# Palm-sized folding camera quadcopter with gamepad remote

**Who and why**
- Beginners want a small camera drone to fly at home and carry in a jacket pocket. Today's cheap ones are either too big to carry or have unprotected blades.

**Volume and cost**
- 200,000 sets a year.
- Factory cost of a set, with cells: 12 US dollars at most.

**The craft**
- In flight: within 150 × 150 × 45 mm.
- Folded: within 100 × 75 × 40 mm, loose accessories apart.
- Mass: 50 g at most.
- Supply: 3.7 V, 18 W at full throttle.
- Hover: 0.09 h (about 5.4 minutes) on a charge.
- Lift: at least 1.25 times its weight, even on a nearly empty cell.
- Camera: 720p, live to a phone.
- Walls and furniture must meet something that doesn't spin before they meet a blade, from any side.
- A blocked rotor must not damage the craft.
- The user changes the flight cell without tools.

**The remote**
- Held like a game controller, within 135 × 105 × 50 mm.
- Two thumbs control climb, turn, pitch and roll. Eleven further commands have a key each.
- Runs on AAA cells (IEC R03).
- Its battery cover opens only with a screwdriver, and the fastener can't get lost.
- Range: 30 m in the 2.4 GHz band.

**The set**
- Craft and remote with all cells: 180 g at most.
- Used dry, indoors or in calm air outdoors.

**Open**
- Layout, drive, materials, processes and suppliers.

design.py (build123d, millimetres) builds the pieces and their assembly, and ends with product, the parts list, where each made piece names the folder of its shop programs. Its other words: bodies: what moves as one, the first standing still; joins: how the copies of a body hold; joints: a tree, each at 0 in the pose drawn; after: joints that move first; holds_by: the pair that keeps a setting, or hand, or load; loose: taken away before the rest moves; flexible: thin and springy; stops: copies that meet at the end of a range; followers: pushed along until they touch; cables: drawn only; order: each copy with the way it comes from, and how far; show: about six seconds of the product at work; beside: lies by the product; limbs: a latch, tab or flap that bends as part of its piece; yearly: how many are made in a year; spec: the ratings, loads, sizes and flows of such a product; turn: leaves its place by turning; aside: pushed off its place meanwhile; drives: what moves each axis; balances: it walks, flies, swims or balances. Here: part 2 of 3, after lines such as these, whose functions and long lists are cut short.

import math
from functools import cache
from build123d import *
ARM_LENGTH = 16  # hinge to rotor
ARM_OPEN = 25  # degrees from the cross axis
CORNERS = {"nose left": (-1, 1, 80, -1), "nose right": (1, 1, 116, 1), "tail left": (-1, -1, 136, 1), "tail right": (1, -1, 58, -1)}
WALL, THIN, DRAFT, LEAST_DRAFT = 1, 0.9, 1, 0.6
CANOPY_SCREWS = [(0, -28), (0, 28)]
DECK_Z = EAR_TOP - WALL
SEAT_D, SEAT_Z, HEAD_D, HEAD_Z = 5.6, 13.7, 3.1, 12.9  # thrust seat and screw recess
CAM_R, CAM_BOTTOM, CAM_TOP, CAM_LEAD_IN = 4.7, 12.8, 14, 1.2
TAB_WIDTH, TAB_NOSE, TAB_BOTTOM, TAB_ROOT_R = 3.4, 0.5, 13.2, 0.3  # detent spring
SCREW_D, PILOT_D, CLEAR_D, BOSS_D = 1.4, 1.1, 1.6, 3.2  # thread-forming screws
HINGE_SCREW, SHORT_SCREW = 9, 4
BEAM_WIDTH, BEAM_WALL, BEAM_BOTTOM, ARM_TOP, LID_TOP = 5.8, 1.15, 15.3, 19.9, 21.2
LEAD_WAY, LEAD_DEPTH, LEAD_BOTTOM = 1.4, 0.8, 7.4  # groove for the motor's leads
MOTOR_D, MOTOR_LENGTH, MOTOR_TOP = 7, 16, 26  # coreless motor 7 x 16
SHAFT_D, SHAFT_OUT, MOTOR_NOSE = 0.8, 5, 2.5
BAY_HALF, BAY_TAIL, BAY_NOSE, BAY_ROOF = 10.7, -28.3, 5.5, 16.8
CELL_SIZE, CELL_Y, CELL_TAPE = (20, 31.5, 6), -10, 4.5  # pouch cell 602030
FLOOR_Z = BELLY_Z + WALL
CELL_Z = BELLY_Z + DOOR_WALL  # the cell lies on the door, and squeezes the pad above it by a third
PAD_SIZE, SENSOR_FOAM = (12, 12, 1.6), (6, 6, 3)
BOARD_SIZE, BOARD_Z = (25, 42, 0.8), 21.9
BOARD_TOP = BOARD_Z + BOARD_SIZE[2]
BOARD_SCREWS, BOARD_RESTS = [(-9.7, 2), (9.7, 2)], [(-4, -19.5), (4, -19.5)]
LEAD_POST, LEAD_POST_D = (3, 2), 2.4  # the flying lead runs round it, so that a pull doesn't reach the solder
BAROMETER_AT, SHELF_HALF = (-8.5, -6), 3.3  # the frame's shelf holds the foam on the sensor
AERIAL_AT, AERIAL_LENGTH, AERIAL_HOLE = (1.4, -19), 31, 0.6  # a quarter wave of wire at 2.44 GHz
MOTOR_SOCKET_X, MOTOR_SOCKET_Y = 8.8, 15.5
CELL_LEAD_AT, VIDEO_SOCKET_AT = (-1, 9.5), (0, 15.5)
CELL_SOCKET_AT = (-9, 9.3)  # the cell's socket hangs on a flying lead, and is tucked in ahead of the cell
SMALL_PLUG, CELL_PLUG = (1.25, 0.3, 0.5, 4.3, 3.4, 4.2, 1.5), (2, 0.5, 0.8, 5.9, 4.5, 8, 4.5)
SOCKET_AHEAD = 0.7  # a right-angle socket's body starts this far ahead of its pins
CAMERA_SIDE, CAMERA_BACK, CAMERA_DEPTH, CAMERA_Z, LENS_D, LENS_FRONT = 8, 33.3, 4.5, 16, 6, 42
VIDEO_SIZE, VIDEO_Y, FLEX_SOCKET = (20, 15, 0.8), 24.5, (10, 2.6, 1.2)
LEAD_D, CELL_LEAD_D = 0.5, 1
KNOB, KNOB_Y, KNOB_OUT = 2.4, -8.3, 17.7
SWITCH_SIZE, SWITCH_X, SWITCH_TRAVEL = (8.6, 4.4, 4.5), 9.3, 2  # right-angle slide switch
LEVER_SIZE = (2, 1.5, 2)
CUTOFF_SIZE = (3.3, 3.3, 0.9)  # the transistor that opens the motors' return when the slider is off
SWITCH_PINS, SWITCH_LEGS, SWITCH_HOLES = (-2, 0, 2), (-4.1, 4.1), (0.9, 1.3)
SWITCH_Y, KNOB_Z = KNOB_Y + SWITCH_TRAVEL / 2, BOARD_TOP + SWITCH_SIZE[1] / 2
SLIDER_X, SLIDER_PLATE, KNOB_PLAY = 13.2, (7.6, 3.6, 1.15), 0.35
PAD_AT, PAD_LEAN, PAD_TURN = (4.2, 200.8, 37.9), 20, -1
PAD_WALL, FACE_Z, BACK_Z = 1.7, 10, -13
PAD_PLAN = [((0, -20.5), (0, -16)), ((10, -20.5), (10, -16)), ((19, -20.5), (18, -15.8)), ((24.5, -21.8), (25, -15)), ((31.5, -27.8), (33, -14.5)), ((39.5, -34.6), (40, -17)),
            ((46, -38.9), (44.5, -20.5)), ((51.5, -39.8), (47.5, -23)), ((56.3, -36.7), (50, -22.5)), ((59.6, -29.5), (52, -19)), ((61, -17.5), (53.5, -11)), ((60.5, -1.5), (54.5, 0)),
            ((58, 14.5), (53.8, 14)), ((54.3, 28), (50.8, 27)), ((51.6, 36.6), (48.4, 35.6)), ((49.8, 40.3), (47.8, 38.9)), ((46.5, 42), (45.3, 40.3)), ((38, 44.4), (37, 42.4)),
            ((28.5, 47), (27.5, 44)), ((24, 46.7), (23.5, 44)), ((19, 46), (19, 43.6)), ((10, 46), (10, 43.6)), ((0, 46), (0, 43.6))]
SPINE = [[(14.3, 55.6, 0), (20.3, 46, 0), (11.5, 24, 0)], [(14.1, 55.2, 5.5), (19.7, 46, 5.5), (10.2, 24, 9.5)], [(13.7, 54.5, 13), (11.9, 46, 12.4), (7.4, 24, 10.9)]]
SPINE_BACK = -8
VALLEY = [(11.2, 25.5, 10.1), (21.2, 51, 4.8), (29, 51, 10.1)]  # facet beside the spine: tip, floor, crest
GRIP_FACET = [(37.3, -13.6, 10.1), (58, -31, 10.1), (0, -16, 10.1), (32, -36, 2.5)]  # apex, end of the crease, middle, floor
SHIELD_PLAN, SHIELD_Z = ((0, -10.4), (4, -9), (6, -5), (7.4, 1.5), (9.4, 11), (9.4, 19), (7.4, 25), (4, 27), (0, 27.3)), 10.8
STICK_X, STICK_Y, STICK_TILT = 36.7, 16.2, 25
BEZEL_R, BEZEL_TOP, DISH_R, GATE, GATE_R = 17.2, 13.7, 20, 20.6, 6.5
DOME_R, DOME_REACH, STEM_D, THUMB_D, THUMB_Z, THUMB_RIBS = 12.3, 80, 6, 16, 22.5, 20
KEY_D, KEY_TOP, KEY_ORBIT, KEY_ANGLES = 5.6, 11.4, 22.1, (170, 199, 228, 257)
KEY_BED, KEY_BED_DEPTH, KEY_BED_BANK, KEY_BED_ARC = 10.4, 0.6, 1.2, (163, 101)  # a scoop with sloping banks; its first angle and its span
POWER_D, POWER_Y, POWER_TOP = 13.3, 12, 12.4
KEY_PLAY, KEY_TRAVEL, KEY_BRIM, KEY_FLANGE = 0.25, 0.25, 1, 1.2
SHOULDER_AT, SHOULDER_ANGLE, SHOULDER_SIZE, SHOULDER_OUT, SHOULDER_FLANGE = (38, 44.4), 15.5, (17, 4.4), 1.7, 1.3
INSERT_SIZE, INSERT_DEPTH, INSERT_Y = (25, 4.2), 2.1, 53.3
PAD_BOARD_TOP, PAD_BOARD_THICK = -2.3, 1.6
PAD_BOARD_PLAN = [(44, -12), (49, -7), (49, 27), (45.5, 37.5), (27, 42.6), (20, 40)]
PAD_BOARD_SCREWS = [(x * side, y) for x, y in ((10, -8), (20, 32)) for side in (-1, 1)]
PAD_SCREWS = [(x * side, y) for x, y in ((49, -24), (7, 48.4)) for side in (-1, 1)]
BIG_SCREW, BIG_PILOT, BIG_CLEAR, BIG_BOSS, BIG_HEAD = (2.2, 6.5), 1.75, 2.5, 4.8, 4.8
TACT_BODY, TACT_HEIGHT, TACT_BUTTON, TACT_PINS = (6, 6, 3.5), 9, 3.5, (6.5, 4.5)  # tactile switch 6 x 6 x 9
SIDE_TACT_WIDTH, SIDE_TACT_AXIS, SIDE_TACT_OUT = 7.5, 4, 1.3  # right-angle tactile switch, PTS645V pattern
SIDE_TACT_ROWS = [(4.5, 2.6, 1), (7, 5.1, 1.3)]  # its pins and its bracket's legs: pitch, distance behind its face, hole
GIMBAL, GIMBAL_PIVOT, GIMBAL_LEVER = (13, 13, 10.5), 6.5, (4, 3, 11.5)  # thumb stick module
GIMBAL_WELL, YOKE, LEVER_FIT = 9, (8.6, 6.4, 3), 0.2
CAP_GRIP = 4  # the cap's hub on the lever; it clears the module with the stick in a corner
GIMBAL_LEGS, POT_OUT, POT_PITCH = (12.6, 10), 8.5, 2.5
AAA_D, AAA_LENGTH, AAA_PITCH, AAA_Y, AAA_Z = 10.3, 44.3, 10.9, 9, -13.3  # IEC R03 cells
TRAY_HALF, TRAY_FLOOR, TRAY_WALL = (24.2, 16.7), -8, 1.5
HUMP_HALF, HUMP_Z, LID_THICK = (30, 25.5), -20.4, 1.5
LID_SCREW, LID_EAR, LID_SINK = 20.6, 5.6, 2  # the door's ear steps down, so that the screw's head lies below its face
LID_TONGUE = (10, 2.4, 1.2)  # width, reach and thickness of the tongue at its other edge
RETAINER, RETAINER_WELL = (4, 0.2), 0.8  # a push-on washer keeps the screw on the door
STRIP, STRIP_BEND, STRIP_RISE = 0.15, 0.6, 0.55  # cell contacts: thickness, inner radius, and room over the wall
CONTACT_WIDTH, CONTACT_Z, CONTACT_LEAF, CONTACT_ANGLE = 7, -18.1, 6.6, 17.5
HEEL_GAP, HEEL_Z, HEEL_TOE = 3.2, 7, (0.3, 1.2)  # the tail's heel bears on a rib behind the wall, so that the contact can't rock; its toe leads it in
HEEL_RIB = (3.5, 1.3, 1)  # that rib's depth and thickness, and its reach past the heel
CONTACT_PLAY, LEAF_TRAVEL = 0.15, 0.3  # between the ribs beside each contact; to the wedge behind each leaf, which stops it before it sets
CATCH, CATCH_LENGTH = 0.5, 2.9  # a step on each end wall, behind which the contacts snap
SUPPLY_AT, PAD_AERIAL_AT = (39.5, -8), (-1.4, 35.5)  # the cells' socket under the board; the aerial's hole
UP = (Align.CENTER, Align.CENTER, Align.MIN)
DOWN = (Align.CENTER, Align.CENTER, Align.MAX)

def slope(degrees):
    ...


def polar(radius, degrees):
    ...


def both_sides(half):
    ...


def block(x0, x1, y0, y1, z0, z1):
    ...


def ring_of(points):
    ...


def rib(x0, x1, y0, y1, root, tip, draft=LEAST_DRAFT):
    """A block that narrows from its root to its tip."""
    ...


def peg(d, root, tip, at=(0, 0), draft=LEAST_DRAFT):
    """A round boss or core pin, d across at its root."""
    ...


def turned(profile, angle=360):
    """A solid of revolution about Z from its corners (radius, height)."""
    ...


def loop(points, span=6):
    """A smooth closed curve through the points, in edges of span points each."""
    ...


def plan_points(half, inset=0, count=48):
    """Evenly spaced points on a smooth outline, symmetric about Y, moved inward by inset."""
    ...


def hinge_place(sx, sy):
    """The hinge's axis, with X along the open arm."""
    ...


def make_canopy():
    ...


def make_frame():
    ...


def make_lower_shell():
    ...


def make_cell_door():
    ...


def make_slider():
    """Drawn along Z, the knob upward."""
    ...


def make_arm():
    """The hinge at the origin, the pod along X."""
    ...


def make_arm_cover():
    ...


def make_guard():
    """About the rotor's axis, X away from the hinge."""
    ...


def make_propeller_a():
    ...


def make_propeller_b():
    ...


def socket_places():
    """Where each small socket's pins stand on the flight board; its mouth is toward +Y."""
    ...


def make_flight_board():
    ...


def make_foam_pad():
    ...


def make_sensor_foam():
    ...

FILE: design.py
def make_motor():
    with BuildPart() as can:
        Cylinder(MOTOR_D / 2, MOTOR_LENGTH, align=DOWN)
        fillet(can.edges().sort_by(Axis.Z)[-1], 0.4)
        Cylinder(MOTOR_NOSE / 2, 0.5, align=UP)  # front bush
        with Locations((0, 0, -MOTOR_LENGTH)):
            Cylinder(MOTOR_D / 2 - 0.5, 0.8, mode=Mode.SUBTRACT)  # the brush cap lies inside the rim
        with Locations((0, 0, 0.5)):
            Hole(SHAFT_D / 2 + 0.03, MOTOR_LENGTH - 1.5)
    return can.part


def make_motor_shaft():
    with BuildPart() as shaft:
        with Locations((0, 0, SHAFT_OUT)):
            Cylinder(SHAFT_D / 2, SHAFT_OUT + MOTOR_LENGTH - 3, align=DOWN)
        chamfer(shaft.edges().sort_by(Axis.Z)[-1], 0.1)
    return shaft.part


def make_cell():
    width, length, thick = CELL_SIZE
    with BuildPart() as cell:
        with Locations((0, -CELL_TAPE / 2)):
            Box(width, length - CELL_TAPE, thick, align=UP)
        fillet(cell.edges().filter_by(Axis.Y), 0.3 * thick)
        with Locations((0, (length - CELL_TAPE) / 2, thick / 2)):  # protection board under tape
            Box(width - 1.5, CELL_TAPE, 0.6 * thick)
    return cell.part


def make_camera():
    """Looks along Z."""
    with BuildPart() as camera:
        Box(CAMERA_SIDE, CAMERA_SIDE, CAMERA_DEPTH, align=UP)
        Cylinder(LENS_D / 2, LENS_FRONT - CAMERA_BACK, align=UP)
        chamfer(camera.edges().sort_by(Axis.Z)[-1], 0.4)
        with Locations((0, 0, LENS_FRONT - CAMERA_BACK)):
            CounterSinkHole(1, 2, 1.3, 120)
    return camera.part


def make_video_board():
    with BuildPart() as module:
        Box(*VIDEO_SIZE, align=UP)
        with Locations((-3, 2, VIDEO_SIZE[2])):  # shielded radio
            Box(11, 9, 1.8, align=UP)
        with Locations((0, 1 + (FLEX_SOCKET[1] - VIDEO_SIZE[1]) / 2, VIDEO_SIZE[2])):  # socket for the camera's flat cable, its mouth aft
            Box(*FLEX_SOCKET, align=UP)
    return module.part


def plug_body(size, grow=0):
    """The part of a plug that enters its socket, along Z, with its key."""
    _, _, _, width, height, length, _ = size
    with BuildPart() as body:
        with Locations((0, 0, 1)):
            Box(width - 1 + grow, height - 1.2 + grow, length - 1, align=UP)
            with Locations((0, height / 2 - 0.5)):
                Box(1, 0.4, length - 1, align=UP)
    return body.part


def socket_body(size):
    with BuildPart() as body:
        Box(*size[3:6], align=UP)
        add(plug_body(size), mode=Mode.SUBTRACT)
    return body.part


def plug(size):
    with BuildPart() as body:
        add(plug_body(size, 0.02))
        with Locations((0, 0, size[5])):
            Box(size[3] - 0.3, size[4] - 0.6, size[6], align=UP)
    return body.part


SMALL_MOUTH = Pos(0, SOCKET_AHEAD, SMALL_PLUG[4] / 2) * Rot(-90, 0, 180)


def make_small_socket():
    pitch, pin, _, _, height, *_ = SMALL_PLUG
    with BuildPart() as socket:
        add(socket_body(SMALL_PLUG).moved(SMALL_MOUTH))
        for x in (-pitch / 2, pitch / 2):
            add([block(x - pin / 2, x + pin / 2, -pin / 2, pin / 2, -2.2, height / 2), block(x - pin / 2, x + pin / 2, -pin / 2, SOCKET_AHEAD, height / 2 - pin, height / 2)])
    return socket.part


def make_small_plug():
    return plug(SMALL_PLUG)


def make_cell_socket():
    return socket_body(CELL_PLUG)


def make_cell_plug():
    return plug(CELL_PLUG)


def make_power_switch():
    """On the board's top, the lever toward +X, sliding along Y."""
    length, height, depth = SWITCH_SIZE
    with BuildPart() as body:
        Box(depth, length, height, align=UP)
        with Locations((depth / 2, 0, height / 2)):
            Box(2, LEVER_SIZE[0] + SWITCH_TRAVEL, LEVER_SIZE[1] + 0.2, mode=Mode.SUBTRACT)
        with Locations(*[(0, y) for y in SWITCH_PINS]):
            Box(0.4, 0.6, 2, align=DOWN)
        with Locations(*[(0, y) for y in SWITCH_LEGS]):
            Box(1.1, 0.3, 2, align=DOWN)
    return body.part


def make_switch_lever():
    with BuildPart() as lever:
        with Locations((SWITCH_SIZE[2] / 2 - 0.95, -SWITCH_TRAVEL / 2, SWITCH_SIZE[1] / 2)):
            Box(LEVER_SIZE[2] + 0.95, *LEVER_SIZE[:2], align=(Align.MIN, Align.CENTER, Align.CENTER))
    return lever.part


def make_slider_transistor():
    with BuildPart() as body:
        Box(*CUTOFF_SIZE, align=UP)
    return body.part


def tapping_screw(d, length):
    head, high = 1.9 * d, 0.83 * d
    with BuildPart() as screw:
        add(turned([(0, -length), (0.1 * d, -length), (d / 2, 0.8 * d - length), (d / 2, 0), (head / 2, 0), (head / 2, 0.55 * high), (0.35 * head, high), (0, high)]))
        with Locations((0, 0, high)):
            Box(0.55 * head, 0.2 * d, high, mode=Mode.SUBTRACT)
            Box(0.2 * d, 0.55 * head, high, mode=Mode.SUBTRACT)
    return screw.part


def make_hinge_screw():
    return tapping_screw(SCREW_D, HINGE_SCREW)


def make_short_screw():
    return tapping_screw(SCREW_D, SHORT_SCREW)


def make_remote_screw():
    return tapping_screw(*BIG_SCREW)


# ================================================================ the remote
STICKS = [(side * STICK_X, STICK_Y) for side in (-1, 1)]
KEYS = [(side * (STICK_X + x), STICK_Y + y) for side in (-1, 1) for x, y in (polar(KEY_ORBIT, angle) for angle in KEY_ANGLES)]
SHOULDERS = [Pos(side * SHOULDER_AT[0], SHOULDER_AT[1]) * Rot(0, 0, -side * SHOULDER_ANGLE) for side in (-1, 1)]
PIVOT_Z, KEY_Z = PAD_BOARD_TOP + GIMBAL_PIVOT, PAD_BOARD_TOP + TACT_HEIGHT
SHOULDER_BACK = -PAD_WALL - 0.4 - SHOULDER_FLANGE  # the key's inner face, from the outline


@cache
def pillow(height, wall=0):
    """Half of the remote's body on one side of the seam, or the room inside it."""
    edge, flat = ([Vector(*p) for p in both_sides([pair[k] for pair in PAD_PLAN])] for k in (0, 1))
    steps = [0]
    for a, b in zip(edge, [*edge[1:], edge[0]]):
        steps.append(steps[-1] + (b - a).length)
    pace = lambda points: [Vector(curve.DN(s, 1)) for curve in [Edge.make_spline(points, periodic=True, parameters=steps).geom_adaptor()] for s in steps]
    inward, way, rings = [Vector(0, 0, 1).cross(v.normalized()) for v in pace(edge)], math.copysign(1, height), []
    for blend, rise, inset in ((0, 0, 1), (0.04, 0.55, 1), (0.45, 1, 0.7), (1, 1, 0.25)):  # the edge's curve, from the seam to the face
        z = (height - way * wall) * rise - way * 0.05 * (wall > 0 and not rise)
        points = [e + (f - e) * blend + n * wall * inset + Vector(0, 0, z) for e, f, n in zip(edge, flat, inward)]
        ways = pace(points)
        spans = zip(points, [*points[1:], points[0]], ways, ways[1:], steps, steps[1:])
        rings.append([[a, a + u * (t - s) / 3, b - v * (t - s) / 3, b] for a, b, u, v, s, t in spans])
    sides = [Face.make_bezier_surface(list(net)) for net in zip(*rings)]
    return Solid(Shell([*sides, *(Face(Wire([Edge.make_bezier(*span) for span in rings[k]])) for k in (0, -1))])).fix()


def spine(wall=0):
    rings = [[(x - 1.15 * wall, y - wall * (k == 0), z - wall) for k, (x, y, z) in enumerate(level)] for level in SPINE]
    (_, y0, z0), _, (_, y1, z1) = SPINE[-1]
    rings[-1] = [(x, y, z1 + (y - y1) * (z0 - z1) / (y0 - y1) - wall) for x, y, _ in rings[-1]]
    return Solid.make_loft([ring_of(both_sides(ring)) for ring in rings], True)


def spine_back(wall=0):
    plan = [(x - 1.15 * wall, y - wall * (k == 0)) for k, (x, y, _) in enumerate(SPINE[0])]
    return Solid.make_loft([ring_of(both_sides([(x - lean, y - lean, z) for x, y in plan])) for lean, z in ((0, 0.05 * (wall > 0)), (0.4, SPINE_BACK + wall))], True)


def valleys(wall=0):
    """The facets cut beside the spine and inside the grips."""
    tip, floor, crest = (Vector(x, y, z - 1.15 * wall) for x, y, z in VALLEY)
    inner = Vector(4, floor.Y, floor.Z)
    start = [tip + Vector(x, 0, z) for x, z in ((-8, 0), (0, 0), (1, 0.6), (1, 4), (-8, 4))]
    right = Solid.make_loft([ring_of(start), ring_of([inner, floor, crest + (crest - floor) * 0.4, crest + (crest - floor) * 0.4 + Vector(0, 0, 3), inner + Vector(0, 0, 10)])], True)
    apex, crease, middle, low = (Vector(x, y, z - 1.1 * wall) for x, y, z in GRIP_FACET)
    facet = block(0, 70, -60, 0, 0, BEZEL_TOP)
    for a, b in ((low, crease), (middle, low)):
        facet = facet.split(Plane(apex, z_dir=(a - apex).cross(b - apex)))
    return [right, right.mirror(Plane.YZ), facet.fuse(facet.mirror(Plane.YZ))]


def bezel(wall=0):
    with BuildPart() as mound:
        with BuildSketch(Plane.XZ):
            with BuildLine():
                foot, crest = (BEZEL_R - wall, FACE_Z - KEY_BED_DEPTH - 0.2 - wall), (GATE / 2 + 1 - wall / 3, BEZEL_TOP - wall)
                Polyline(crest, (0, crest[1]), (0, foot[1]), foot)
                TangentArc(crest, foot, tangent=(1, -0.12))
            make_face()
        revolve(axis=Axis.Z)
    return mound.part


def key_bed():
    """The curved scoop in which the right stick's four keys stand."""
    with BuildPart() as scoop:
        for z, width in ((FACE_Z - KEY_BED_DEPTH, KEY_BED), (FACE_Z + KEY_BED_DEPTH, KEY_BED + 4 * KEY_BED_BANK)):
            with BuildSketch(Plane.XY.offset(z)):
                with BuildLine(mode=Mode.PRIVATE):
                    orbit = CenterArc(STICKS[1], KEY_ORBIT, *KEY_BED_ARC)
                SlotArc(orbit, width)
        loft(ruled=True)
    return scoop.part


def gate():
    with BuildPart() as opening:
        for z, more in ((FACE_Z - 1, 0), (BEZEL_TOP + 1, 0.2)):
            with BuildSketch(Plane.XY.offset(z)):
                RectangleRounded(GATE + more, GATE + more, GATE_R)
        loft(ruled=True)
    return opening.part


def top_windows():
    """Notches in the front shell's rim for the shoulder keys and the top insert."""
    length, height = (size + 2 * KEY_PLAY for size in SHOULDER_SIZE)
    keys = [rib(-length / 2, length / 2, -3.5, 2, -1, height).moved(place) for place in SHOULDERS]
    return [*keys, rib(-INSERT_SIZE[0] / 2 - 0.1, INSERT_SIZE[0] / 2 + 0.1, SPINE[0][0][1] - 3, SPINE[0][0][1] + 2, -1, INSERT_SIZE[1] + 0.1)]


def key_holes():
    return [peg(d + 2 * KEY_PLAY + 0.1, BEZEL_TOP, KEY_Z, at) for d, at in (*((KEY_D, at) for at in KEYS), (POWER_D, (0, POWER_Y)))]


def front_room(wall=PAD_WALL):
    return pillow(FACE_Z, wall).cut(*valleys(wall)).fuse(spine(wall), *(Pos(*at) * bezel(wall) for at in STICKS))


def make_remote_front():
    bed = FACE_Z - KEY_BED_DEPTH
    with BuildPart() as front:
        add(pillow(FACE_Z))
        add(valleys(), mode=Mode.SUBTRACT)
        add([key_bed(), key_bed().mirror(Plane.YZ)], mode=Mode.SUBTRACT)
        with Locations(*STICKS):  # shallow dish round each bezel
            add(turned([(0, bed + 0.1), (BEZEL_R, bed + 0.1), (DISH_R + 1, FACE_Z + 0.2), (0, FACE_Z + 0.2)]), mode=Mode.SUBTRACT)
            add(bezel())
        add(spine())
        add(Solid.make_loft([loop([(x, y, z) for x, y in plan_points(SHIELD_PLAN, inset, 24)]) for z, inset in ((bed - 0.2, -0.8), (SHIELD_Z, 0.3))], True))
        add(front_room(), mode=Mode.SUBTRACT)
        with Locations(*STICKS):
            add(gate(), mode=Mode.SUBTRACT)
        add([*key_holes(), *top_windows()], mode=Mode.SUBTRACT)
        # bosses for the board and the rear shell
        for places, tip in ((PAD_BOARD_SCREWS, PAD_BOARD_TOP), (PAD_SCREWS, -1)):
            for x, y in places:
                root = SPINE[2][1][2] - 1 if y > SPINE[0][1][1] else FACE_Z - 1.3
                add(peg(BIG_BOSS + 0.15, root, tip, (x, y)))
                add(peg(BIG_PILOT + 0.05, tip, root - 0.8, (x, y)), mode=Mode.SUBTRACT)
    return front.part


def hump(wall=0):
    x, y = (half - wall for half in HUMP_HALF)
    solid = rib(-x - 1.5, x + 1.5, AAA_Y - y - 1.5, AAA_Y + y + 1.5, BACK_Z + 1.5 + wall, HUMP_Z + wall, 10)
    return solid.fillet(2.5 - wall, solid.edges().group_by(Axis.Z)[1] + solid.edges().group_by(Axis.Z)[0])


def lid_plate(grow=0):
    with BuildPart() as plate:
        with BuildSketch():
            with Locations((0, AAA_Y)):
                RectangleRounded(2 * (TRAY_HALF[0] + 3 + grow), 2 * (TRAY_HALF[1] + 0.9 + grow), 1)
        extrude(amount=LID_THICK)
    return plate.part


def lid_ear(bottom, grow=0):
    """The door's ear, from a height up to its seat."""
    half, start, top = LID_EAR / 2 + grow, TRAY_HALF[1] + 0.2 - 2 * grow, LID_SINK + LID_THICK
    ear = rib(-half, half, start, LID_SCREW + half, bottom, top)
    ear = ear.fillet(2, [e for e in ear.edges().group_by(Axis.Z)[1] if e.center().Y > LID_SCREW])
    return ear.moved(Pos(0, AAA_Y))


def tongue_way():
    """The way of the door's tongue through the tray's wall: the notch on the tray's side, and the room under the skin."""
    (width, reach, thick), edge, ledge = LID_TONGUE, AAA_Y - TRAY_HALF[1] - 1.05, HUMP_Z + LID_THICK
    half = width / 2 + 0.15
    return block(-half, half, edge, edge + 2, HUMP_Z, ledge + thick + 0.4), rib(-half - 0.15, half + 0.15, edge - reach, edge + 0.13, TRAY_FLOOR + TRAY_WALL, ledge - 0.1)


# the contacts, two bridges and then the plus and the minus end: wall, place along it, width
CONTACT_ROW = [(1, AAA_PITCH / 2, AAA_PITCH + CONTACT_WIDTH), (-1, -AAA_PITCH / 2, AAA_PITCH + CONTACT_WIDTH), (1, -AAA_PITCH, CONTACT_WIDTH), (-1, AAA_PITCH, CONTACT_WIDTH)]


def contact_places():
    """Each contact on its end wall, X toward the cells."""
    return [Pos(side * TRAY_HALF[0], AAA_Y + y, CONTACT_Z) * Rot(0, 0, 90 + 90 * side) for side, y, _ in CONTACT_ROW]


def contact_notches():
    """Each contact lies in a notch of its own in the wall's top."""
    return [block(-TRAY_WALL - CATCH - CONTACT_PLAY, 0.5, -width / 2 - CONTACT_PLAY, width / 2 + CONTACT_PLAY, HUMP_Z + LID_THICK - CONTACT_Z, 0).moved(place) for place, (*_, width) in zip(contact_places(), CONTACT_ROW)]


def contact_seat(width):
    """What the end wall has for one contact: the catch behind, a rib at each side, and a wedge behind each leaf."""
    half, floor, top = width / 2, TRAY_FLOOR - CONTACT_Z + 0.1, HUMP_Z + LID_THICK - CONTACT_Z
    (_, knee), (out, up) = contact_line()[-2:]
    stop = out - STRIP / 2 - LEAF_TRAVEL
    wedges = [Solid.make_loft([ring_of([(-0.5, y - w, z), (x, y - w, z), (x, y + w, z), (-0.5, y + w, z)]) for x, w, z in ((0, 0.65, up - stop / slope(CONTACT_ANGLE)), (stop, 0.71, up), (stop + 0.04, 0.75, floor))], True)
              for y in {half - CONTACT_WIDTH / 2, CONTACT_WIDTH / 2 - half}]
    ribs = [rib(-0.5, 1.1, side * (half + 0.05), side * (half + 1.35), floor, top) for side in (-1, 1)]
    return [block(-TRAY_WALL - CATCH, -1, -half, half, 0, CATCH_LENGTH), *ribs, *wedges]


def heel_ribs():
    """A rib on the hump's wall behind each leaf."""
    (depth, thick, past), face = HEEL_RIB, TRAY_HALF[0] + HEEL_GAP
    return [rib(side * face, side * (face + depth), y - thick / 2, y + thick / 2, HUMP_Z + LID_THICK, CONTACT_Z + HEEL_Z + past)
            for side in (-1, 1) for y in (AAA_Y - AAA_PITCH, AAA_Y, AAA_Y + AAA_PITCH)]


def make_remote_back():
    (x, y), ledge, top = TRAY_HALF, HUMP_Z + LID_THICK, TRAY_FLOOR + TRAY_WALL
    with BuildPart() as back:
        add([pillow(BACK_Z), spine_back(), hump()])
        add(pillow(BACK_Z, PAD_WALL).fuse(spine_back(PAD_WALL), hump(LID_THICK)).cut(*heel_ribs()), mode=Mode.SUBTRACT)
        # tray for three AAA cells, with the boss for the door's screw and the slot for its tongue
        add(rib(-x - TRAY_WALL, x + TRAY_WALL, AAA_Y - y - TRAY_WALL - 0.5, AAA_Y + y + TRAY_WALL + 0.5, HUMP_Z + 1, top))
        seat, pocket, screw = ledge + LID_SINK, LID_EAR / 2 + TRAY_WALL, (0, AAA_Y + LID_SCREW)
        add([peg(BIG_BOSS + 0.6, HUMP_Z + 1, seat + 7, screw), rib(-pocket, pocket, AAA_Y + y, AAA_Y + LID_SCREW + pocket, HUMP_Z + 1, seat + RETAINER_WELL + 1)])
        add(rib(-x, x, AAA_Y - y, AAA_Y + y, HUMP_Z, TRAY_FLOOR), mode=Mode.SUBTRACT)
        add([room.moved(Pos(0, 0, HUMP_Z)) for room in (lid_plate(0.15), lid_ear(0, 0.2))], mode=Mode.SUBTRACT)
        add([*tongue_way(), peg(RETAINER[0] + 0.3, seat, seat + RETAINER_WELL, screw), peg(BIG_PILOT, seat, seat + 5.7, screw, 0)], mode=Mode.SUBTRACT)
        # the contacts' seats, and two ribs between the cells
        add([solid.moved(place) for place, (*_, width) in zip(contact_places(), CONTACT_ROW) for solid in contact_seat(width)])
        add(contact_notches(), mode=Mode.SUBTRACT)
        add([rib(-16, 16, AAA_Y + side * AAA_PITCH / 2 - 0.6, AAA_Y + side * AAA_PITCH / 2 + 0.6, TRAY_FLOOR, TRAY_FLOOR - 2.6) for side in (-1, 1)])
        # screw towers
        for at in PAD_SCREWS:
            skin = SPINE_BACK if at[1] > 0 else BACK_Z
            add(peg(BIG_HEAD + 2.8, skin + 1.2, 0, at))
            add([peg(BIG_HEAD + 0.2, BACK_Z - 1, -2.5, at), peg(BIG_CLEAR, -3, 0, at, 0), peg(BIG_BOSS + 0.2, 0, -1, at)], mode=Mode.SUBTRACT)
    return back.part


def lid_well():
    """The room over the door's ear, where the screw's head lies."""
    return block(-LID_EAR, LID_EAR, AAA_Y + TRAY_HALF[1] + LID_THICK + 0.1, AAA_Y + LID_SCREW + LID_EAR, -1, LID_SINK)


def make_remote_door():
    (width, reach, thick), edge = LID_TONGUE, AAA_Y - TRAY_HALF[1] - 0.9
    with BuildPart() as door:
        add([lid_plate(), lid_ear(0)])
        add(lid_well(), mode=Mode.SUBTRACT)
        with Locations((0, AAA_Y + LID_SCREW, LID_SINK + LID_THICK)):
            Hole(BIG_CLEAR / 2)
        with BuildSketch(Plane.YZ):  # tongue
            Polygon((edge - reach, LID_THICK), (edge + 1.8, LID_THICK), (edge + 0.6, LID_THICK + thick), (edge - reach + 0.3, LID_THICK + thick), (edge - reach, LID_THICK + thick - 0.3), align=None)
        extrude(amount=width / 2, both=True)
    return door.part


def make_screw_retainer():
    with BuildPart() as washer:
        Cylinder(RETAINER[0] / 2, RETAINER[1], align=DOWN)
        Hole(BIG_SCREW[0] / 2 - 0.02)
    return washer.part


def make_stick_cap():
    """The pivot at the origin."""
    top, inner, tip = THUMB_Z - PIVOT_Z, DOME_R - 1.2, GIMBAL_LEVER[2]
    with BuildPart() as cap:
        with BuildSketch(Plane.XZ):
            with BuildLine():
                rim, neck, hub = polar(DOME_R, 90 - DOME_REACH), (STEM_D / 2, math.sqrt(DOME_R**2 - STEM_D**2 / 4)), (STEM_D / 2 + 0.3, math.sqrt(inner**2 - (STEM_D / 2 + 0.3) ** 2))
                lip = (math.sqrt(inner**2 - rim[1] ** 2), rim[1])
                RadiusArc(neck, rim, DOME_R)
                Line(rim, lip)
                RadiusArc(hub, lip, inner)
                Polyline(hub, (STEM_D / 2 + 0.2, tip - CAP_GRIP), (0, tip - CAP_GRIP), (0, top - 0.9))
                TangentArc((0, top - 0.9), (THUMB_D / 2 - 3, top), tangent=(1, 0))
                TangentArc((THUMB_D / 2 - 3, top), (THUMB_D / 2, top - 1.7), tangent=(1, 0))
                Polyline((THUMB_D / 2, top - 1.7), (THUMB_D / 2, top - 2.5), (STEM_D / 2, top - 3.3), neck)
            make_face()
        revolve(axis=Axis.Z)
        with PolarLocations(0, THUMB_RIBS):
            add(Solid.make_loft([ring_of([(r, -0.6, z + 0.9), (r, 0, z), (r, 0.6, z + 0.9)]) for r, z in ((THUMB_D / 2 - 3.4, top - 0.25), (THUMB_D / 2 - 0.7, top - 1.1))], True), mode=Mode.SUBTRACT)
        add([lever_tip(0.06), peg(2, tip, top - 3)], mode=Mode.SUBTRACT)
        with GridLocations(1.4, GIMBAL_LEVER[1] - LEVER_FIT + 0.8, 2, 2):  # four crush ribs grip the lever's flats
            add(peg(0.8, tip, tip - CAP_GRIP + 0.2, draft=1.5))
    return cap.part


def lever_tip(grow=0):
    d, flats, tip = GIMBAL_LEVER
    return peg(d + grow, tip, tip - 5, draft=0) & block(-d, d, -(flats + grow) / 2, (flats + grow) / 2, 0, tip)


def round_key(d, top):
    with BuildPart() as key:
        Cylinder(d / 2 + KEY_BRIM, KEY_FLANGE, align=UP)
        with BuildSketch(Plane.XZ):
            with BuildLine():
                height = top - KEY_Z
                Polyline((0.5, height), (0, height), (0, 0), (d / 2 + height * slope(LEAST_DRAFT), 0), (d / 2, height - 1))
                Bezier((d / 2, height - 1), (d / 2, height - 0.3), (d / 3, height), (0.5, height))
            make_face()
        revolve(axis=Axis.Z)
    return key.part


def make_small_key():
    with BuildPart() as key:
        add(round_key(KEY_D, KEY_TOP))
        add(peg(2.4, 0, KEY_TOP - KEY_Z - 1.6), mode=Mode.SUBTRACT)
    return key.part


def make_power_key():
    deep = POWER_TOP - KEY_Z - 2
    with BuildPart() as key:
        add(round_key(POWER_D, POWER_TOP))
        add(peg(POWER_D - 2.8, 0, deep), mode=Mode.SUBTRACT)
        add(peg(2.2, deep, 0))
    return key.part


def make_shoulder_key():
    """Drawn along Z, from its inner face."""
    length, height = SHOULDER_SIZE
    with BuildPart() as key:
        Box(length + 3, height - 0.6, SHOULDER_FLANGE, align=UP)
        add(rib(-length / 2, length / 2, -height / 2, height / 2, 0, SHOULDER_OUT - SHOULDER_BACK))
        fillet(key.faces().sort_by(Axis.Z)[-1].edges(), 1.2)
        add([rib(side * 1.2, side * (length / 2 - 1.3), -height / 2 + 1.3, height / 2 - 1.3, 0, SHOULDER_OUT - SHOULDER_BACK - 1.5) for side in (-1, 1)], mode=Mode.SUBTRACT)
    return key.part


def make_top_insert():
    """Drawn along Z, from the inner face of the shell's wall."""
    length, height = INSERT_SIZE
    with BuildPart() as insert:
        Box(length, height, INSERT_DEPTH, align=UP)
        Box(length - 3, height + 2, KEY_BRIM, align=DOWN)
    return insert.part


def tact_places():
    """The upright switches and the two right-angle ones, on the remote's board."""
    upright = [Pos(x, y, PAD_BOARD_TOP) for x, y in (*KEYS, (0, POWER_Y))]
    return upright, [place * Pos(0, SHOULDER_BACK - SIDE_TACT_OUT - TACT_BODY[2] / 2, PAD_BOARD_TOP) for place in SHOULDERS]


SIDE_TACT_PINS = [(side * pitch / 2, TACT_BODY[2] / 2 - back, hole) for pitch, back, hole in SIDE_TACT_ROWS for side in (-1, 1)]
POT_PINS = [*((k * POT_PITCH, -POT_OUT) for k in (-1, 0, 1)), *((POT_OUT, k * POT_PITCH) for k in (-1, 0, 1))]


def make_remote_board():
    upright, sideways = tact_places()
    flat = lambda places: [Location((p.position.X, p.position.Y, 0), p.orientation) for p in places]
    with BuildPart() as board:
        with BuildSketch():
            Polygon(*both_sides(PAD_BOARD_PLAN), align=None)
            with Locations(*PAD_BOARD_SCREWS):
                Circle(BIG_CLEAR / 2, mode=Mode.SUBTRACT)
            with Locations(*flat(upright)), GridLocations(*TACT_PINS, 2, 2):
                Circle(0.5, mode=Mode.SUBTRACT)
            for x, y, hole in SIDE_TACT_PINS:
                with Locations(*flat(sideways)), Locations((x, y)):
                    Circle(hole / 2, mode=Mode.SUBTRACT)
            with Locations(*STICKS), Locations(*POT_PINS):
                Circle(0.5, mode=Mode.SUBTRACT)
            with Locations(*STICKS), GridLocations(*GIMBAL_LEGS, 2, 2):
                Circle(0.5, mode=Mode.SUBTRACT)
            with Locations(SUPPLY_AT), GridLocations(SMALL_PLUG[0], 0, 2, 1):
                Circle(SMALL_PLUG[2] / 2, mode=Mode.SUBTRACT)
            with Locations(PAD_AERIAL_AT):
                Circle(AERIAL_HOLE / 2, mode=Mode.SUBTRACT)
        extrude(amount=PAD_BOARD_THICK)
    return board.part


def make_tact_switch():
    with BuildPart() as body:
        Box(*TACT_BODY, align=UP)
        with Locations((0, 0, TACT_BODY[2])):
            Hole(TACT_BUTTON / 2 + 0.1, 0.8 + KEY_TRAVEL)
        with Locations((0, 0, 1.3)), GridLocations(*TACT_PINS, 2, 2):
            Box(0.55, 0.7, 4.3, align=DOWN)
    return body.part


def make_tact_button():
    with BuildPart() as button:
        with Locations((0, 0, TACT_HEIGHT)):
            Cylinder(TACT_BUTTON / 2, TACT_HEIGHT - TACT_BODY[2] + 0.8, align=DOWN)
    return button.part


def make_side_switch():
    """The button toward +Y."""
    width, _, depth = TACT_BODY
    with BuildPart() as body:
        Box(SIDE_TACT_WIDTH, depth, SIDE_TACT_AXIS + width / 2, align=UP)
        with Locations((0, -depth / 2 - 1.1)):
            Box(SIDE_TACT_WIDTH, 2.2, 2, align=UP)
        for x, y, hole in SIDE_TACT_PINS:
            with Locations((x, y)):
                Box(0.4, hole - 0.3, 3, align=DOWN)
        with Locations(Location((0, depth / 2, SIDE_TACT_AXIS), (-90, 0, 0))):
            Hole(TACT_BUTTON / 2 + 0.1, 0.8 + KEY_TRAVEL)
    return body.part


def make_side_button():
    with BuildPart() as button:
        with Locations(Location((0, TACT_BODY[2] / 2 + SIDE_TACT_OUT, SIDE_TACT_AXIS), (-90, 0, 0))):
            Cylinder(TACT_BUTTON / 2, SIDE_TACT_OUT + 0.8, align=DOWN)
    return button.part


def make_gimbal():
    width, _, height = GIMBAL
    with BuildPart() as module:
        Box(*GIMBAL, align=UP)
        with PolarLocations(width / 2 + 1.2, 2, -90, 180):  # the two potentiometers
            Box(2.4, 9, height - 1, align=UP)
        with Locations(*POT_PINS), Locations((0, 0, 1)):
            Box(0.6, 0.6, 4, align=DOWN)
        with GridLocations(*GIMBAL_LEGS, 2, 2):
            Box(0.4, 0.8, 3, align=DOWN)
        with Locations((0, 0, height)):
            Box(GIMBAL_WELL, GIMBAL_WELL, height - 2, align=DOWN, mode=Mode.SUBTRACT)
        with Locations((0, 0, GIMBAL_PIVOT)):
            Cylinder(1.05, width - 1, rotation=(0, 90, 0), mode=Mode.SUBTRACT)
    return module.part


def make_gimbal_yoke():
    length, width, height = YOKE
    with BuildPart() as yoke:
        Box(*YOKE)
        Cylinder(1, GIMBAL[0] - 1.2, rotation=(0, 90, 0))
        Box(length - 2, GIMBAL_LEVER[0] + 0.2, height, mode=Mode.SUBTRACT)
        Cylinder(0.8, width, rotation=(90, 0, 0), mode=Mode.SUBTRACT)
    return yoke.part

def make_gimbal_lever():
    with BuildPart() as lever:
        with Locations((0, 0, -2)):
            Cylinder(GIMBAL_LEVER[0] / 2, GIMBAL_LEVER[2] - 3, align=UP)
        Cylinder(0.75, YOKE[1], rotation=(90, 0, 0))
        add(lever_tip())
    return lever.part


def make_aaa_cell():
    with BuildPart() as cell:
        Cylinder(AAA_D / 2, AAA_LENGTH - 1.2, align=UP)
        chamfer(cell.edges().filter_by(GeomType.CIRCLE), 0.4)
        Cylinder(1.85, AAA_LENGTH, align=UP)
    return cell.part


def contact_line():
    """The corners (x, z) of a contact's middle line: toe, heel on its rib, nose behind the catch, over the wall, and the leaf. X toward the cell, Z into the tray."""
    mid, knee = STRIP / 2, 0.3
    outer, over, (up, out) = -TRAY_WALL - CATCH - mid, -STRIP_RISE - mid, polar(CONTACT_LEAF, CONTACT_ANGLE)
    heel = mid / 2 - HEEL_GAP - (CONTACT_Z + HEEL_Z - HUMP_Z - LID_THICK) * slope(LEAST_DRAFT)
    tail = [(heel + HEEL_TOE[0], HEEL_Z + HEEL_TOE[1]), (heel, HEEL_Z)]
    return [*tail, (outer + CATCH, CATCH_LENGTH + 0.8), (outer, CATCH_LENGTH + 0.1), (outer, over), (mid, over), (mid, knee), (mid + out, knee + up)]


def contact(half, gap=0):
    """A spring strip that snaps over the tray's end wall, with a leaf for each cell."""
    corners = [Vector(x, 0, z) for x, z in contact_line()]
    with BuildPart() as strip:
        with BuildLine(mode=Mode.PRIVATE) as middle:
            FilletPolyline(*corners, radius=STRIP_BEND + STRIP / 2)
        with BuildSketch(Plane(corners[0], x_dir=(0, 1, 0), z_dir=corners[1] - corners[0])):
            Rectangle(2 * half, STRIP)
        sweep(path=middle.wire())
        if gap:
            add(block(0, CONTACT_LEAF, -gap / 2, gap / 2, corners[-2].Z - 0.3, corners[-1].Z + 1), mode=Mode.SUBTRACT)
    return strip.part


def make_end_contact():
    return contact(CONTACT_WIDTH / 2)


def make_bridge_contact():
    return contact((AAA_PITCH + CONTACT_WIDTH) / 2, AAA_PITCH - CONTACT_WIDTH)


# ================================================================ where the copies stand
HINGES = [hinge_place(sx, sy) for sx, sy, *_ in CORNERS.values()]
PODS = [place * Pos(ARM_LENGTH, 0) for place in HINGES]
MOTORS = [place * Pos(0, 0, MOTOR_TOP) for place in PODS]
ROTORS = {way: [Pos(pod.position) * Rot(0, 0, blade) for pod, (_, _, blade, turn) in zip(PODS, CORNERS.values()) if turn == way] for way in (-1, 1)}
CELL_MOUTH = Pos(*CELL_SOCKET_AT, CELL_Z + CELL_PLUG[4] / 2) * Rot(90, 90, 0)
SWITCH = Pos(SWITCH_X, SWITCH_Y, BOARD_TOP)
OVER = Rot(180, 0, 0)
REMOTE = Pos(*PAD_AT) * Rot(0, 0, PAD_TURN) * Rot(90 - PAD_LEAN, 0, 0)
TACTS, SIDE_TACTS = ([REMOTE * place for place in places] for places in tact_places())
PIVOTS = [REMOTE * Pos(x, y, PIVOT_Z) for x, y in STICKS]
CONTACTS = [REMOTE * place for place in contact_places()]
SUPPLY = Pos(*SUPPLY_AT, PAD_BOARD_TOP - PAD_BOARD_THICK) * OVER
SOCKETS = [*socket_places().values(), REMOTE * SUPPLY]
LID_SEAT = REMOTE * Pos(0, AAA_Y + LID_SCREW, HUMP_Z + LID_SINK)

if __name__ == "__main__":
    arm, arm_cover, guard, motor, motor_shaft = make_arm(), make_arm_cover(), make_guard(), make_motor(), make_motor_shaft()
    propeller_a, propeller_b, foam_pad, small_socket, small_plug = make_propeller_a(), make_propeller_b(), make_foam_pad(), make_small_socket(), make_small_plug()
    hinge_screw, short_screw, remote_screw = make_hinge_screw(), make_short_screw(), make_remote_screw()
    stick_cap, small_key, shoulder_key, gimbal = make_stick_cap(), make_small_key(), make_shoulder_key(), make_gimbal()
    tact_switch, tact_button, side_switch, side_button = make_tact_switch(), make_tact_button(), make_side_switch(), make_side_button()
    gimbal_yoke, gimbal_lever, aaa_cell, bridge_contact, end_contact = make_gimbal_yoke(), make_gimbal_lever(), make_aaa_cell(), make_bridge_contact(), make_end_contact()
    assembly = Compound(children=[
        Pos() * make_lower_shell(),  # Lower shell-1
        Pos() * make_frame(),  # Frame-1
        Pos() * make_canopy(),  # Canopy-1
        Pos() * make_cell_door(),  # Cell door-1
        *[place * arm for place in HINGES],  # Arm
        *[place * arm_cover for place in HINGES],  # Arm cover
        *[place * guard for place in PODS],  # Guard
        *[place * motor for place in MOTORS],  # Motor
        *[place * motor_shaft for place in MOTORS],  # Motor shaft
        *[place * propeller_a for place in ROTORS[-1]],  # Propeller A
        *[place * propeller_b for place in ROTORS[1]],  # Propeller B
        *[place * Pos(0, 0, HEAD_Z) * OVER * hinge_screw for place in HINGES],  # Hinge screw
        *[Pos(*at, BOARD_TOP) * short_screw for at in BOARD_SCREWS],  # Short screw
        *[Pos(*at, DECK_Z) * OVER * short_screw for at in CANOPY_SCREWS],  # Short screw
        Pos(0, 0, BOARD_Z) * make_flight_board(),  # Flight board-1
        Pos(*BAROMETER_AT, BOARD_TOP) * make_sensor_foam(),  # Sensor foam-1
        *[place * small_socket for place in SOCKETS],  # Lead socket
        *[place * SMALL_MOUTH * small_plug for place in SOCKETS],  # Lead plug
        CELL_MOUTH * make_cell_socket(),  # Cell socket-1
        CELL_MOUTH * make_cell_plug(),  # Cell plug-1
        SWITCH * make_power_switch(),  # Power switch-1
        SWITCH * make_switch_lever(),  # Switch lever-1
        Pos(SLIDER_X, KNOB_Y, KNOB_Z) * Rot(90, 90, 0) * make_slider(),  # Slider-1
        Pos(0, 0, BOARD_TOP) * make_slider_transistor(),  # Slider transistor-1
        Pos(0, CELL_Y, CELL_Z) * make_cell(),  # Flight cell-1
        Pos(0, CELL_Y - CELL_TAPE / 2, BAY_ROOF - PAD_SIZE[2]) * foam_pad,  # Foam pad-1
        Pos(0, VIDEO_Y, FLOOR_Z) * foam_pad,  # Foam pad-2
        Pos(0, VIDEO_Y, FLOOR_Z + PAD_SIZE[2]) * make_video_board(),  # Video board-1
        Pos(0, CAMERA_BACK, CAMERA_Z) * Rot(-90, 0, 0) * make_camera(),  # Camera-1
        REMOTE * make_remote_front(),  # Remote front-1
        REMOTE * make_remote_back(),  # Remote back-1
        REMOTE * Pos(0, 0, HUMP_Z) * make_remote_door(),  # Remote door-1
        REMOTE * Pos(0, INSERT_Y, INSERT_SIZE[1] / 2) * Rot(-90, 0, 0) * make_top_insert(),  # Top insert-1
        REMOTE * Pos(0, 0, PAD_BOARD_TOP - PAD_BOARD_THICK) * make_remote_board(),  # Remote board-1
        *[REMOTE * Pos(*at, PAD_BOARD_TOP) * gimbal for at in STICKS],  # Stick module
        *[place * gimbal_yoke for place in PIVOTS],  # Stick yoke
        *[place * gimbal_lever for place in PIVOTS],  # Stick lever
        *[place * stick_cap for place in PIVOTS],  # Stick cap
        *[place * tact_switch for place in TACTS],  # Tact switch
        *[place * tact_button for place in TACTS],  # Tact button
        *[place * side_switch for place in SIDE_TACTS],  # Side switch
        *[place * side_button for place in SIDE_TACTS],  # Side button
        *[REMOTE * Pos(*at, KEY_Z) * small_key for at in KEYS],  # Small key
        REMOTE * Pos(0, POWER_Y, KEY_Z) * make_power_key(),  # Power key-1
        *[REMOTE * place * Pos(0, SHOULDER_BACK, SHOULDER_SIZE[1] / 2 + KEY_PLAY) * Rot(-90, 0, 0) * shoulder_key for place in SHOULDERS],  # Shoulder key
        *[place * bridge_contact for place in CONTACTS[:2]],  # Bridge contact
        *[place * end_contact for place in CONTACTS[2:]],  # End contact
        *[REMOTE * Pos(-way * AAA_LENGTH / 2, AAA_Y + k * AAA_PITCH, AAA_Z) * Rot(0, 90 * way, 0) * aaa_cell for k, way in ((-1, 1), (0, -1), (1, 1))],  # AAA cell
        *[REMOTE * Pos(*at, PAD_BOARD_TOP - PAD_BOARD_THICK) * OVER * remote_screw for at in PAD_BOARD_SCREWS],  # Remote screw
        *[REMOTE * Pos(*at, -2.5) * OVER * remote_screw for at in PAD_SCREWS],  # Remote screw
        LID_SEAT * OVER * remote_screw,  # Remote screw-9
        LID_SEAT * Pos(0, 0, LID_THICK + RETAINER_WELL) * make_screw_retainer(),  # Screw retainer-1
    ])


# ================================================================ the product
def spot(place, *point):
    return [round(v, 3) for v in (place * Pos(*point)).position]


def heading(place, *way):
    return [round(v, 4) for v in ((place * Pos(*way)).position - place.position).normalized()]


def copies(name, last, first=1):
    return [f"{name}-{k}" for k in range(first, last + 1)]


def wire(d, colour, *stations):
    return {"d": d, "finish": f"{colour} pvc", "through": [[body, spot(place, *point), heading(place, *way)] for body, place, point, way in stations]}


def motor_lead(k, name, side):
    """From the brush cap up the pod's groove, along the beam, behind the hinge post and round a slack loop to the plug."""
    sx, sy, _, turn = CORNERS[name]
    arm, hinge, shut, level = f"arm {name}", HINGES[k], sx * sy, ARM_TOP - 1.1 + 0.3 * side
    groove, rear, corner = ARM_LENGTH - MOTOR_D / 2 - LEAD_DEPTH / 2, MOTOR_TOP - MOTOR_LENGTH, lambda x, y, z: (sx * x, sy * y, z)
    mouth, pin = MOTOR_SOCKET_Y + SOCKET_AHEAD + sum(SMALL_PLUG[5:]), MOTOR_SOCKET_X + side * SMALL_PLUG[0] / 2
    colour = {(-1, 1): "red", (-1, -1): "blue", (1, 1): "white", (1, -1): "black"}[turn, side]
    return wire(LEAD_D, colour,
                (arm, hinge, (ARM_LENGTH, side, rear + 0.4), (0, 0, -1)), (arm, hinge, (ARM_LENGTH - 2, 0.35 * side, rear - 2), (-1, 0, 0)),
                (arm, hinge, (groove, 0.3 * side, rear), (0, 0, 1)), (arm, hinge, (groove, 0.3 * side, level - 2), (0, 0, 1)),
                (arm, hinge, (groove - 2, 0.3 * side, level), (-1, 0, 0)), (arm, hinge, (4.6, 0.3 * shut, level), (-1, 0.1 * shut, 0)),
                (arm, hinge, (1.95, 1.4 * shut, level), (-0.65, 0.76 * shut, 0)), (arm, hinge, (0, 2.4 * shut, level), (-1, 0.05 * shut, 0)),
                ("hull", hinge, (-5, 2.8 * shut, level + 0.7), (-1, 0, 0.25)), ("hull", Pos(), corner(9, 28.3, level + 1.6), corner(-1, -0.1, 0)),
                ("hull", Pos(), corner(5.5, 26, level + 0.3), corner(0.3, -1, -0.2)), ("hull", Pos(), corner(pin, mouth + 2.3, BOARD_Z - 0.4), corner(0.1, 0.1, 1)),
                ("hull", Pos(), corner(pin, mouth, BOARD_TOP + SMALL_PLUG[4] / 2), corner(0, -1, 0)))


def hull_wire(d, colour, *stations, place=Pos()):
    return wire(d, colour, *[("hull", place, *station) for station in stations])


def supply_leads(side, colour):
    """The cell's own lead, the board's flying lead, which lets the socket out of the bay, and the video board's lead."""
    (back, y), (post_x, post_y), level = CELL_SOCKET_AT, LEAD_POST, CELL_Z + CELL_PLUG[4] / 2
    y, grip, tape, lane, over = y + side * CELL_PLUG[0] / 2, back + sum(CELL_PLUG[5:]), CELL_Y + CELL_SIZE[1] / 2, 0.6 * side, BAY_ROOF + THIN + 1.3 + 0.55 * side
    pin, mouth = VIDEO_SOCKET_AT[0] + side * SMALL_PLUG[0] / 2, VIDEO_SOCKET_AT[1] + SOCKET_AHEAD + sum(SMALL_PLUG[5:])
    return [hull_wire(CELL_LEAD_D, colour, ((5 + lane, tape, level + 1.5), (0, 1, 0)), ((5 + lane, 13.5, level + 3), (0, 1, 0)), ((8.8, 17.3 - lane, level + 2.4), (1, 0, -0.2)),
                      ((12.6 - lane, 13.5, level + 1), (0, -1, -0.2)), ((8.6, y, level), (-1, 0, 0)), ((grip, y, level), (-1, 0, 0))),
            hull_wire(CELL_LEAD_D, colour, ((back, y, level), (-1, 0, 0)), ((back - 3.5, y, (level + over) / 2), (0, 0, 1)), ((back, y - 0.5, over), (1, -0.3, 0)),
                      ((post_x - 5, post_y + 1.5, over), (0.6, -1, 0)), ((post_x, post_y - 3.6, over), (1, 0, 0)), ((post_x + 3.7, post_y, over), (0, 1, 0)),
                      ((post_x + 0.8, post_y + 5.5, over), (-1, 0.8, 0)), ((CELL_LEAD_AT[0] + side * CELL_PLUG[0] / 2, CELL_LEAD_AT[1], BOARD_Z), (-0.5, 0.2, 1))),
            hull_wire(LEAD_D, colour, ((pin, mouth, BOARD_TOP + SMALL_PLUG[4] / 2), (0, 1, 0)), ((pin, mouth + 2.3, BOARD_Z - 0.4), (0, 0, -1)),
                      ((pin + 6, VIDEO_Y - 2, FLOOR_Z + PAD_SIZE[2] + VIDEO_SIZE[2]), (0, 0, -1)))]


def camera_core(x):
    """One core of the camera's flat cable, which is long enough to be plugged in on the bench."""
    mouth, level = VIDEO_Y - VIDEO_SIZE[1] / 2 + 1, FLOOR_Z + PAD_SIZE[2] + VIDEO_SIZE[2] + FLEX_SOCKET[2] / 2
    return hull_wire(0.3, "amber", ((x, CAMERA_BACK, CAMERA_Z), (0, -1, 0)), ((x, mouth, level + 4), (0, -1, 0)), ((x, mouth - 2, level + 2), (0, 0, -1)), ((x, mouth, level), (0, 1, 0)))


def aerials():
    """A wire stands on each board, and bends over under the canopy or into the remote's spine."""
    (x, y), (u, v), bend = AERIAL_AT, PAD_AERIAL_AT, 3
    rise, run, short = 6.5, 16.5, bend * (2 - math.pi / 2)  # a bend is so much shorter than its corner
    high, pad_high = BOARD_TOP + rise, PAD_BOARD_TOP + rise + bend
    return [hull_wire(LEAD_D, "white", ((x, y, BOARD_TOP), ABOVE), ((x, y, high - bend), ABOVE), ((x, y + bend, high), (0, 1, 0)), ((x, y + AERIAL_LENGTH - rise + short, high), (0, 1, 0))),
            hull_wire(LEAD_D, "white", ((u, v, PAD_BOARD_TOP), ABOVE), ((u, v, pad_high - bend), ABOVE), ((u, v + bend, pad_high), (0, 1, 0)), ((u, v + run - bend, pad_high), (0, 1, 0)),
                      ((u + bend, v + run, pad_high), (1, 0, 0)), ((u + AERIAL_LENGTH - rise - bend - run + 2 * short, v + run, pad_high), (1, 0, 0)), place=REMOTE)]


def remote_lead(side, colour):
    """From an end contact's toe, beside the rib, to the plug, with slack to part the shells by 30 mm: the plus in a loop in the grip, the minus round the tray."""
    (x, z), level = contact_line()[0], TRAY_FLOOR - 1
    start, end = spot(contact_places()[2 if side > 0 else 3], x - STRIP, -CONTACT_WIDTH / 3, z - 0.3), spot(SUPPLY, side * SMALL_PLUG[0] / 2, SOCKET_AHEAD + sum(SMALL_PLUG[5:]), SMALL_PLUG[4] / 2)
    ways = {1: [((34, 2, level), (1, 0.6, 0)), ((46, 5, level), (1, 0, 0)), ((53, -4, level + 1), (0, -1, 0.1)), ((48, -16, level + 2), (-0.7, -1, 0.1)), ((end[0] + 3.2, end[1] - 3.8, end[2]), (-1, 0, 0))],
            -1: [((-32, 13, level), (-0.2, -1, 0)), ((-31, -6, level), (0.2, -1, 0)), ((-22, -12.5, level), (1, 0, 0)), ((24, -12.5, level), (1, 0, 0)), ((end[0] - 3.8, end[1] - 4, end[2] - 0.6), (1, 0, 0.2))]}
    return hull_wire(0.8, colour, (start, (side, 0, 0.3)), *ways[side], (end, (0, 1, 0)), place=REMOTE)


def clip_on(place):
    """A contact's way over the tray's wall: both its legs spread on the catch."""
    return [spot(Location((0, 0, 0), place.orientation), *move) for move in ((-0.2, 0, -0.8), (-0.25, 0, -0.9), (0, 0, -15))]


def along_arm(name):
    """The rotor's turn that lays its blades along the arm."""
    sx, sy, blade, turn = CORNERS[name]
    return (sx * sy * ARM_OPEN - blade) * turn % 180


def detent(k, name):
    middle = Vector(*spot(HINGES[k], -CAM_R - 0.1, 0, 0))
    return {"name": f"detent {name}", "of": "Frame-1", "box": [[middle.X - 1.6, middle.Y - 2.1, TAB_BOTTOM - 0.1], [middle.X + 1.6, middle.Y + 2.1, DECK_Z - 0.3]],
            "at": [middle.X, middle.Y, DECK_Z - 0.3], "axis": heading(HINGES[k], 0, 1, 0), "range": [0, 4.8]}


def moulded(folder, material, finish, **more):
    return {"folder": folder, "material": material, "finish": finish, **more}


def bought(name, material, finish, grams, **more):
    return {"bought": name, "material": material, "finish": finish, "grams": grams, **more}


NAMED = list(enumerate(CORNERS))
PROPELLERS = ["Propeller A-1", "Propeller B-1", "Propeller B-2", "Propeller A-2"]
KEY_COPIES = [*zip([*copies("Small key", 8), "Power key-1"], copies("Tact button", 9), TACTS), *zip(copies("Shoulder key", 2), copies("Side button", 2), SIDE_TACTS)]
CONTACT_COPIES = [*copies("Bridge contact", 2), *copies("End contact", 2)]
FACE, ABOVE, BELOW = heading(REMOTE, 0, 0, 1), [0, 0, 1], [0, 0, -1]
BEHIND = [-v for v in FACE]
GREY, CHARCOAL, BLUE_GREY = "#2c2d30 plastic", "#333232 plastic", "#8fa3b0 plastic"
MOTOR = "coreless motor 7 x 16, shaft 0.8, 3.7 V, 50000 rpm, 1.2 ohm, 1.2 A"
SLIDE_SWITCH = "SK12 side-lever slide switch, one changeover contact, 0.3 A"
TACT, SIDE_TACT = "6 mm tact push switch, long stem, 1.6 N", "6 mm tact push switch, right angle, PTS645V pattern, 1.6 N"
STICK = "thumb stick module 16 mm, two 10k potentiometers, spring-centred"

product = {
    "name": "Mini folding camera quadcopter with remote",
    "yearly": 200000,
    "pieces": {
        "Lower shell": moulded("lower_shell", "ABS", GREY),
        "Frame": moulded("frame", "ABS", GREY),
        "Canopy": moulded("canopy", "ABS", "#0e0e10 plastic"),
        "Cell door": moulded("cell_door", "ABS", "#0e0e10 plastic"),
        "Arm": moulded("arm", "ABS", GREY),
        "Arm cover": moulded("arm_cover", "ABS", GREY),
        "Guard": moulded("guard", "PP", GREY, flexible=True),
        "Propeller A": moulded("propeller_a", "PP", GREY),
        "Propeller B": moulded("propeller_b", "PP", GREY),
        "Slider": moulded("slider", "ABS", "#e8922a plastic"),
        "Flight board": {"folder": "flight_board", "material": "FR4", "finish": "green"},
        "Sensor foam": {"folder": "sensor_foam", "material": "foam", "finish": "black foam"},
        "Foam pad": {"folder": "foam_pad", "material": "foam", "finish": "black foam"},
        "Motor": bought(MOTOR, "steel, nickel plated", "nickel", 2.45),
        "Motor shaft": bought(MOTOR, "stainless steel", "steel", 0.1),
        # the protection board reads the thermistor itself, so two leads do; the cell is charged off the craft, on the USB lead that is packed with it
        "Flight cell": bought("lithium polymer pouch cell 602030, 3.7 V, 300 mAh, 30C, 60C burst, with protection board and thermistor", "foil pouch, lithium polymer", "silver foil", 7.7),
        "Camera": bought("camera module 8 x 8, 720p, fixed focus, with flat cable", "pc", "black plastic", 0.6),
        "Video board": bought("Wi-Fi video module 20 x 15, 3.7 V 0.8 W", "FR4", "green", 1.3),
        "Lead socket": bought("board socket, 2 poles, 1.25 mm pitch, keyed, right angle, 2.5 A", "pa6", "white plastic", 0.06),
        "Lead plug": bought("crimp plug, 2 poles, 1.25 mm pitch, keyed, 2.5 A", "pa6", "white plastic", 0.05),
        "Cell socket": bought("in-line socket on a flying lead, 2 poles, 2.0 mm pitch, keyed, solid pins, 9 A, 15 A burst", "pa6", "white plastic", 0.2),
        "Cell plug": bought("battery plug, 2 poles, 2.0 mm pitch, keyed, 9 A, 15 A burst", "pa6", "white plastic", 0.2),
        "Power switch": bought(SLIDE_SWITCH, "zinc steel", "zinc steel", 0.37),
        "Switch lever": bought(SLIDE_SWITCH, "pom", "black plastic", 0.03),
        "Slider transistor": bought("N-channel MOSFET 3.3 x 3.3, 20 V, 8 milliohm at 2.5 V on the gate", "FR4", "black plastic", 0.03),
        "Hinge screw": {"bought": f"TAPPING {SCREW_D}x{HINGE_SCREW}"},
        "Short screw": {"bought": f"TAPPING {SCREW_D}x{SHORT_SCREW}"},
        "Remote front": moulded("remote_front", "ABS", CHARCOAL),
        "Remote back": moulded("remote_back", "ABS", CHARCOAL),
        "Remote door": moulded("remote_door", "ABS", CHARCOAL),
        "Top insert": moulded("top_insert", "ABS", BLUE_GREY),
        "Stick cap": moulded("stick_cap", "ABS", BLUE_GREY),
        "Small key": moulded("small_key", "ABS", BLUE_GREY),
        "Power key": moulded("power_key", "ABS", BLUE_GREY),
        "Shoulder key": moulded("shoulder_key", "ABS", BLUE_GREY),
        "Remote board": {"folder": "remote_board", "material": "FR4", "finish": "green"},
        "Bridge contact": {"folder": "bridge_contact", "material": "stainless spring steel 301", "finish": "nickel", "flexible": True},
        "End contact": {"folder": "end_contact", "material": "stainless spring steel 301", "finish": "nickel", "flexible": True},
        "Stick module": bought(STICK, "zinc steel", "zinc steel", 3.5),
        "Stick yoke": bought(STICK, "pom", "black plastic", 0.2),
        "Stick lever": bought(STICK, "pom", "black plastic", 0.2),
        "Tact switch": bought(TACT, "pa6", "black plastic", 0.25),
        "Tact button": bought(TACT, "pom", "black plastic", 0.09),
        "Side switch": bought(SIDE_TACT, "pa6", "black plastic", 0.4),
        "Side button": bought(SIDE_TACT, "pom", "black plastic", 0.04),
        "AAA cell": {"bought": "CELL AAA", "grams": 11.3},
        "Remote screw": {"bought": "TAPPING {}x{}".format(*BIG_SCREW)},
        "Screw retainer": bought("push-on retaining washer 4 x 0.2 for 2.2 mm screws", "spring steel", "blackened steel", 0.02),
    },
    "bodies": {
        "hull": ["Lower shell-1"],
        **{f"arm {name}": [f"Arm-{k + 1}", f"Arm cover-{k + 1}", f"Motor-{k + 1}"] for k, name in NAMED},
        **{f"rotor {name}": [f"Motor shaft-{k + 1}", PROPELLERS[k]] for k, name in NAMED},
        **{f"guard {name}": [f"Guard-{k + 1}"] for k, name in NAMED},
        "slider": ["Switch lever-1", "Slider-1"],
        **{f"yoke {k}": [f"Stick yoke-{k}"] for k in (1, 2)},
        **{f"stick {k}": [f"Stick lever-{k}", f"Stick cap-{k}"] for k in (1, 2)},
        # a key lies on its switch's button, captive under the shell with 0.4 of play; the two move as one
        **{f"key {k + 1}": [button, key] for k, (key, button, _) in enumerate(KEY_COPIES)},
    },
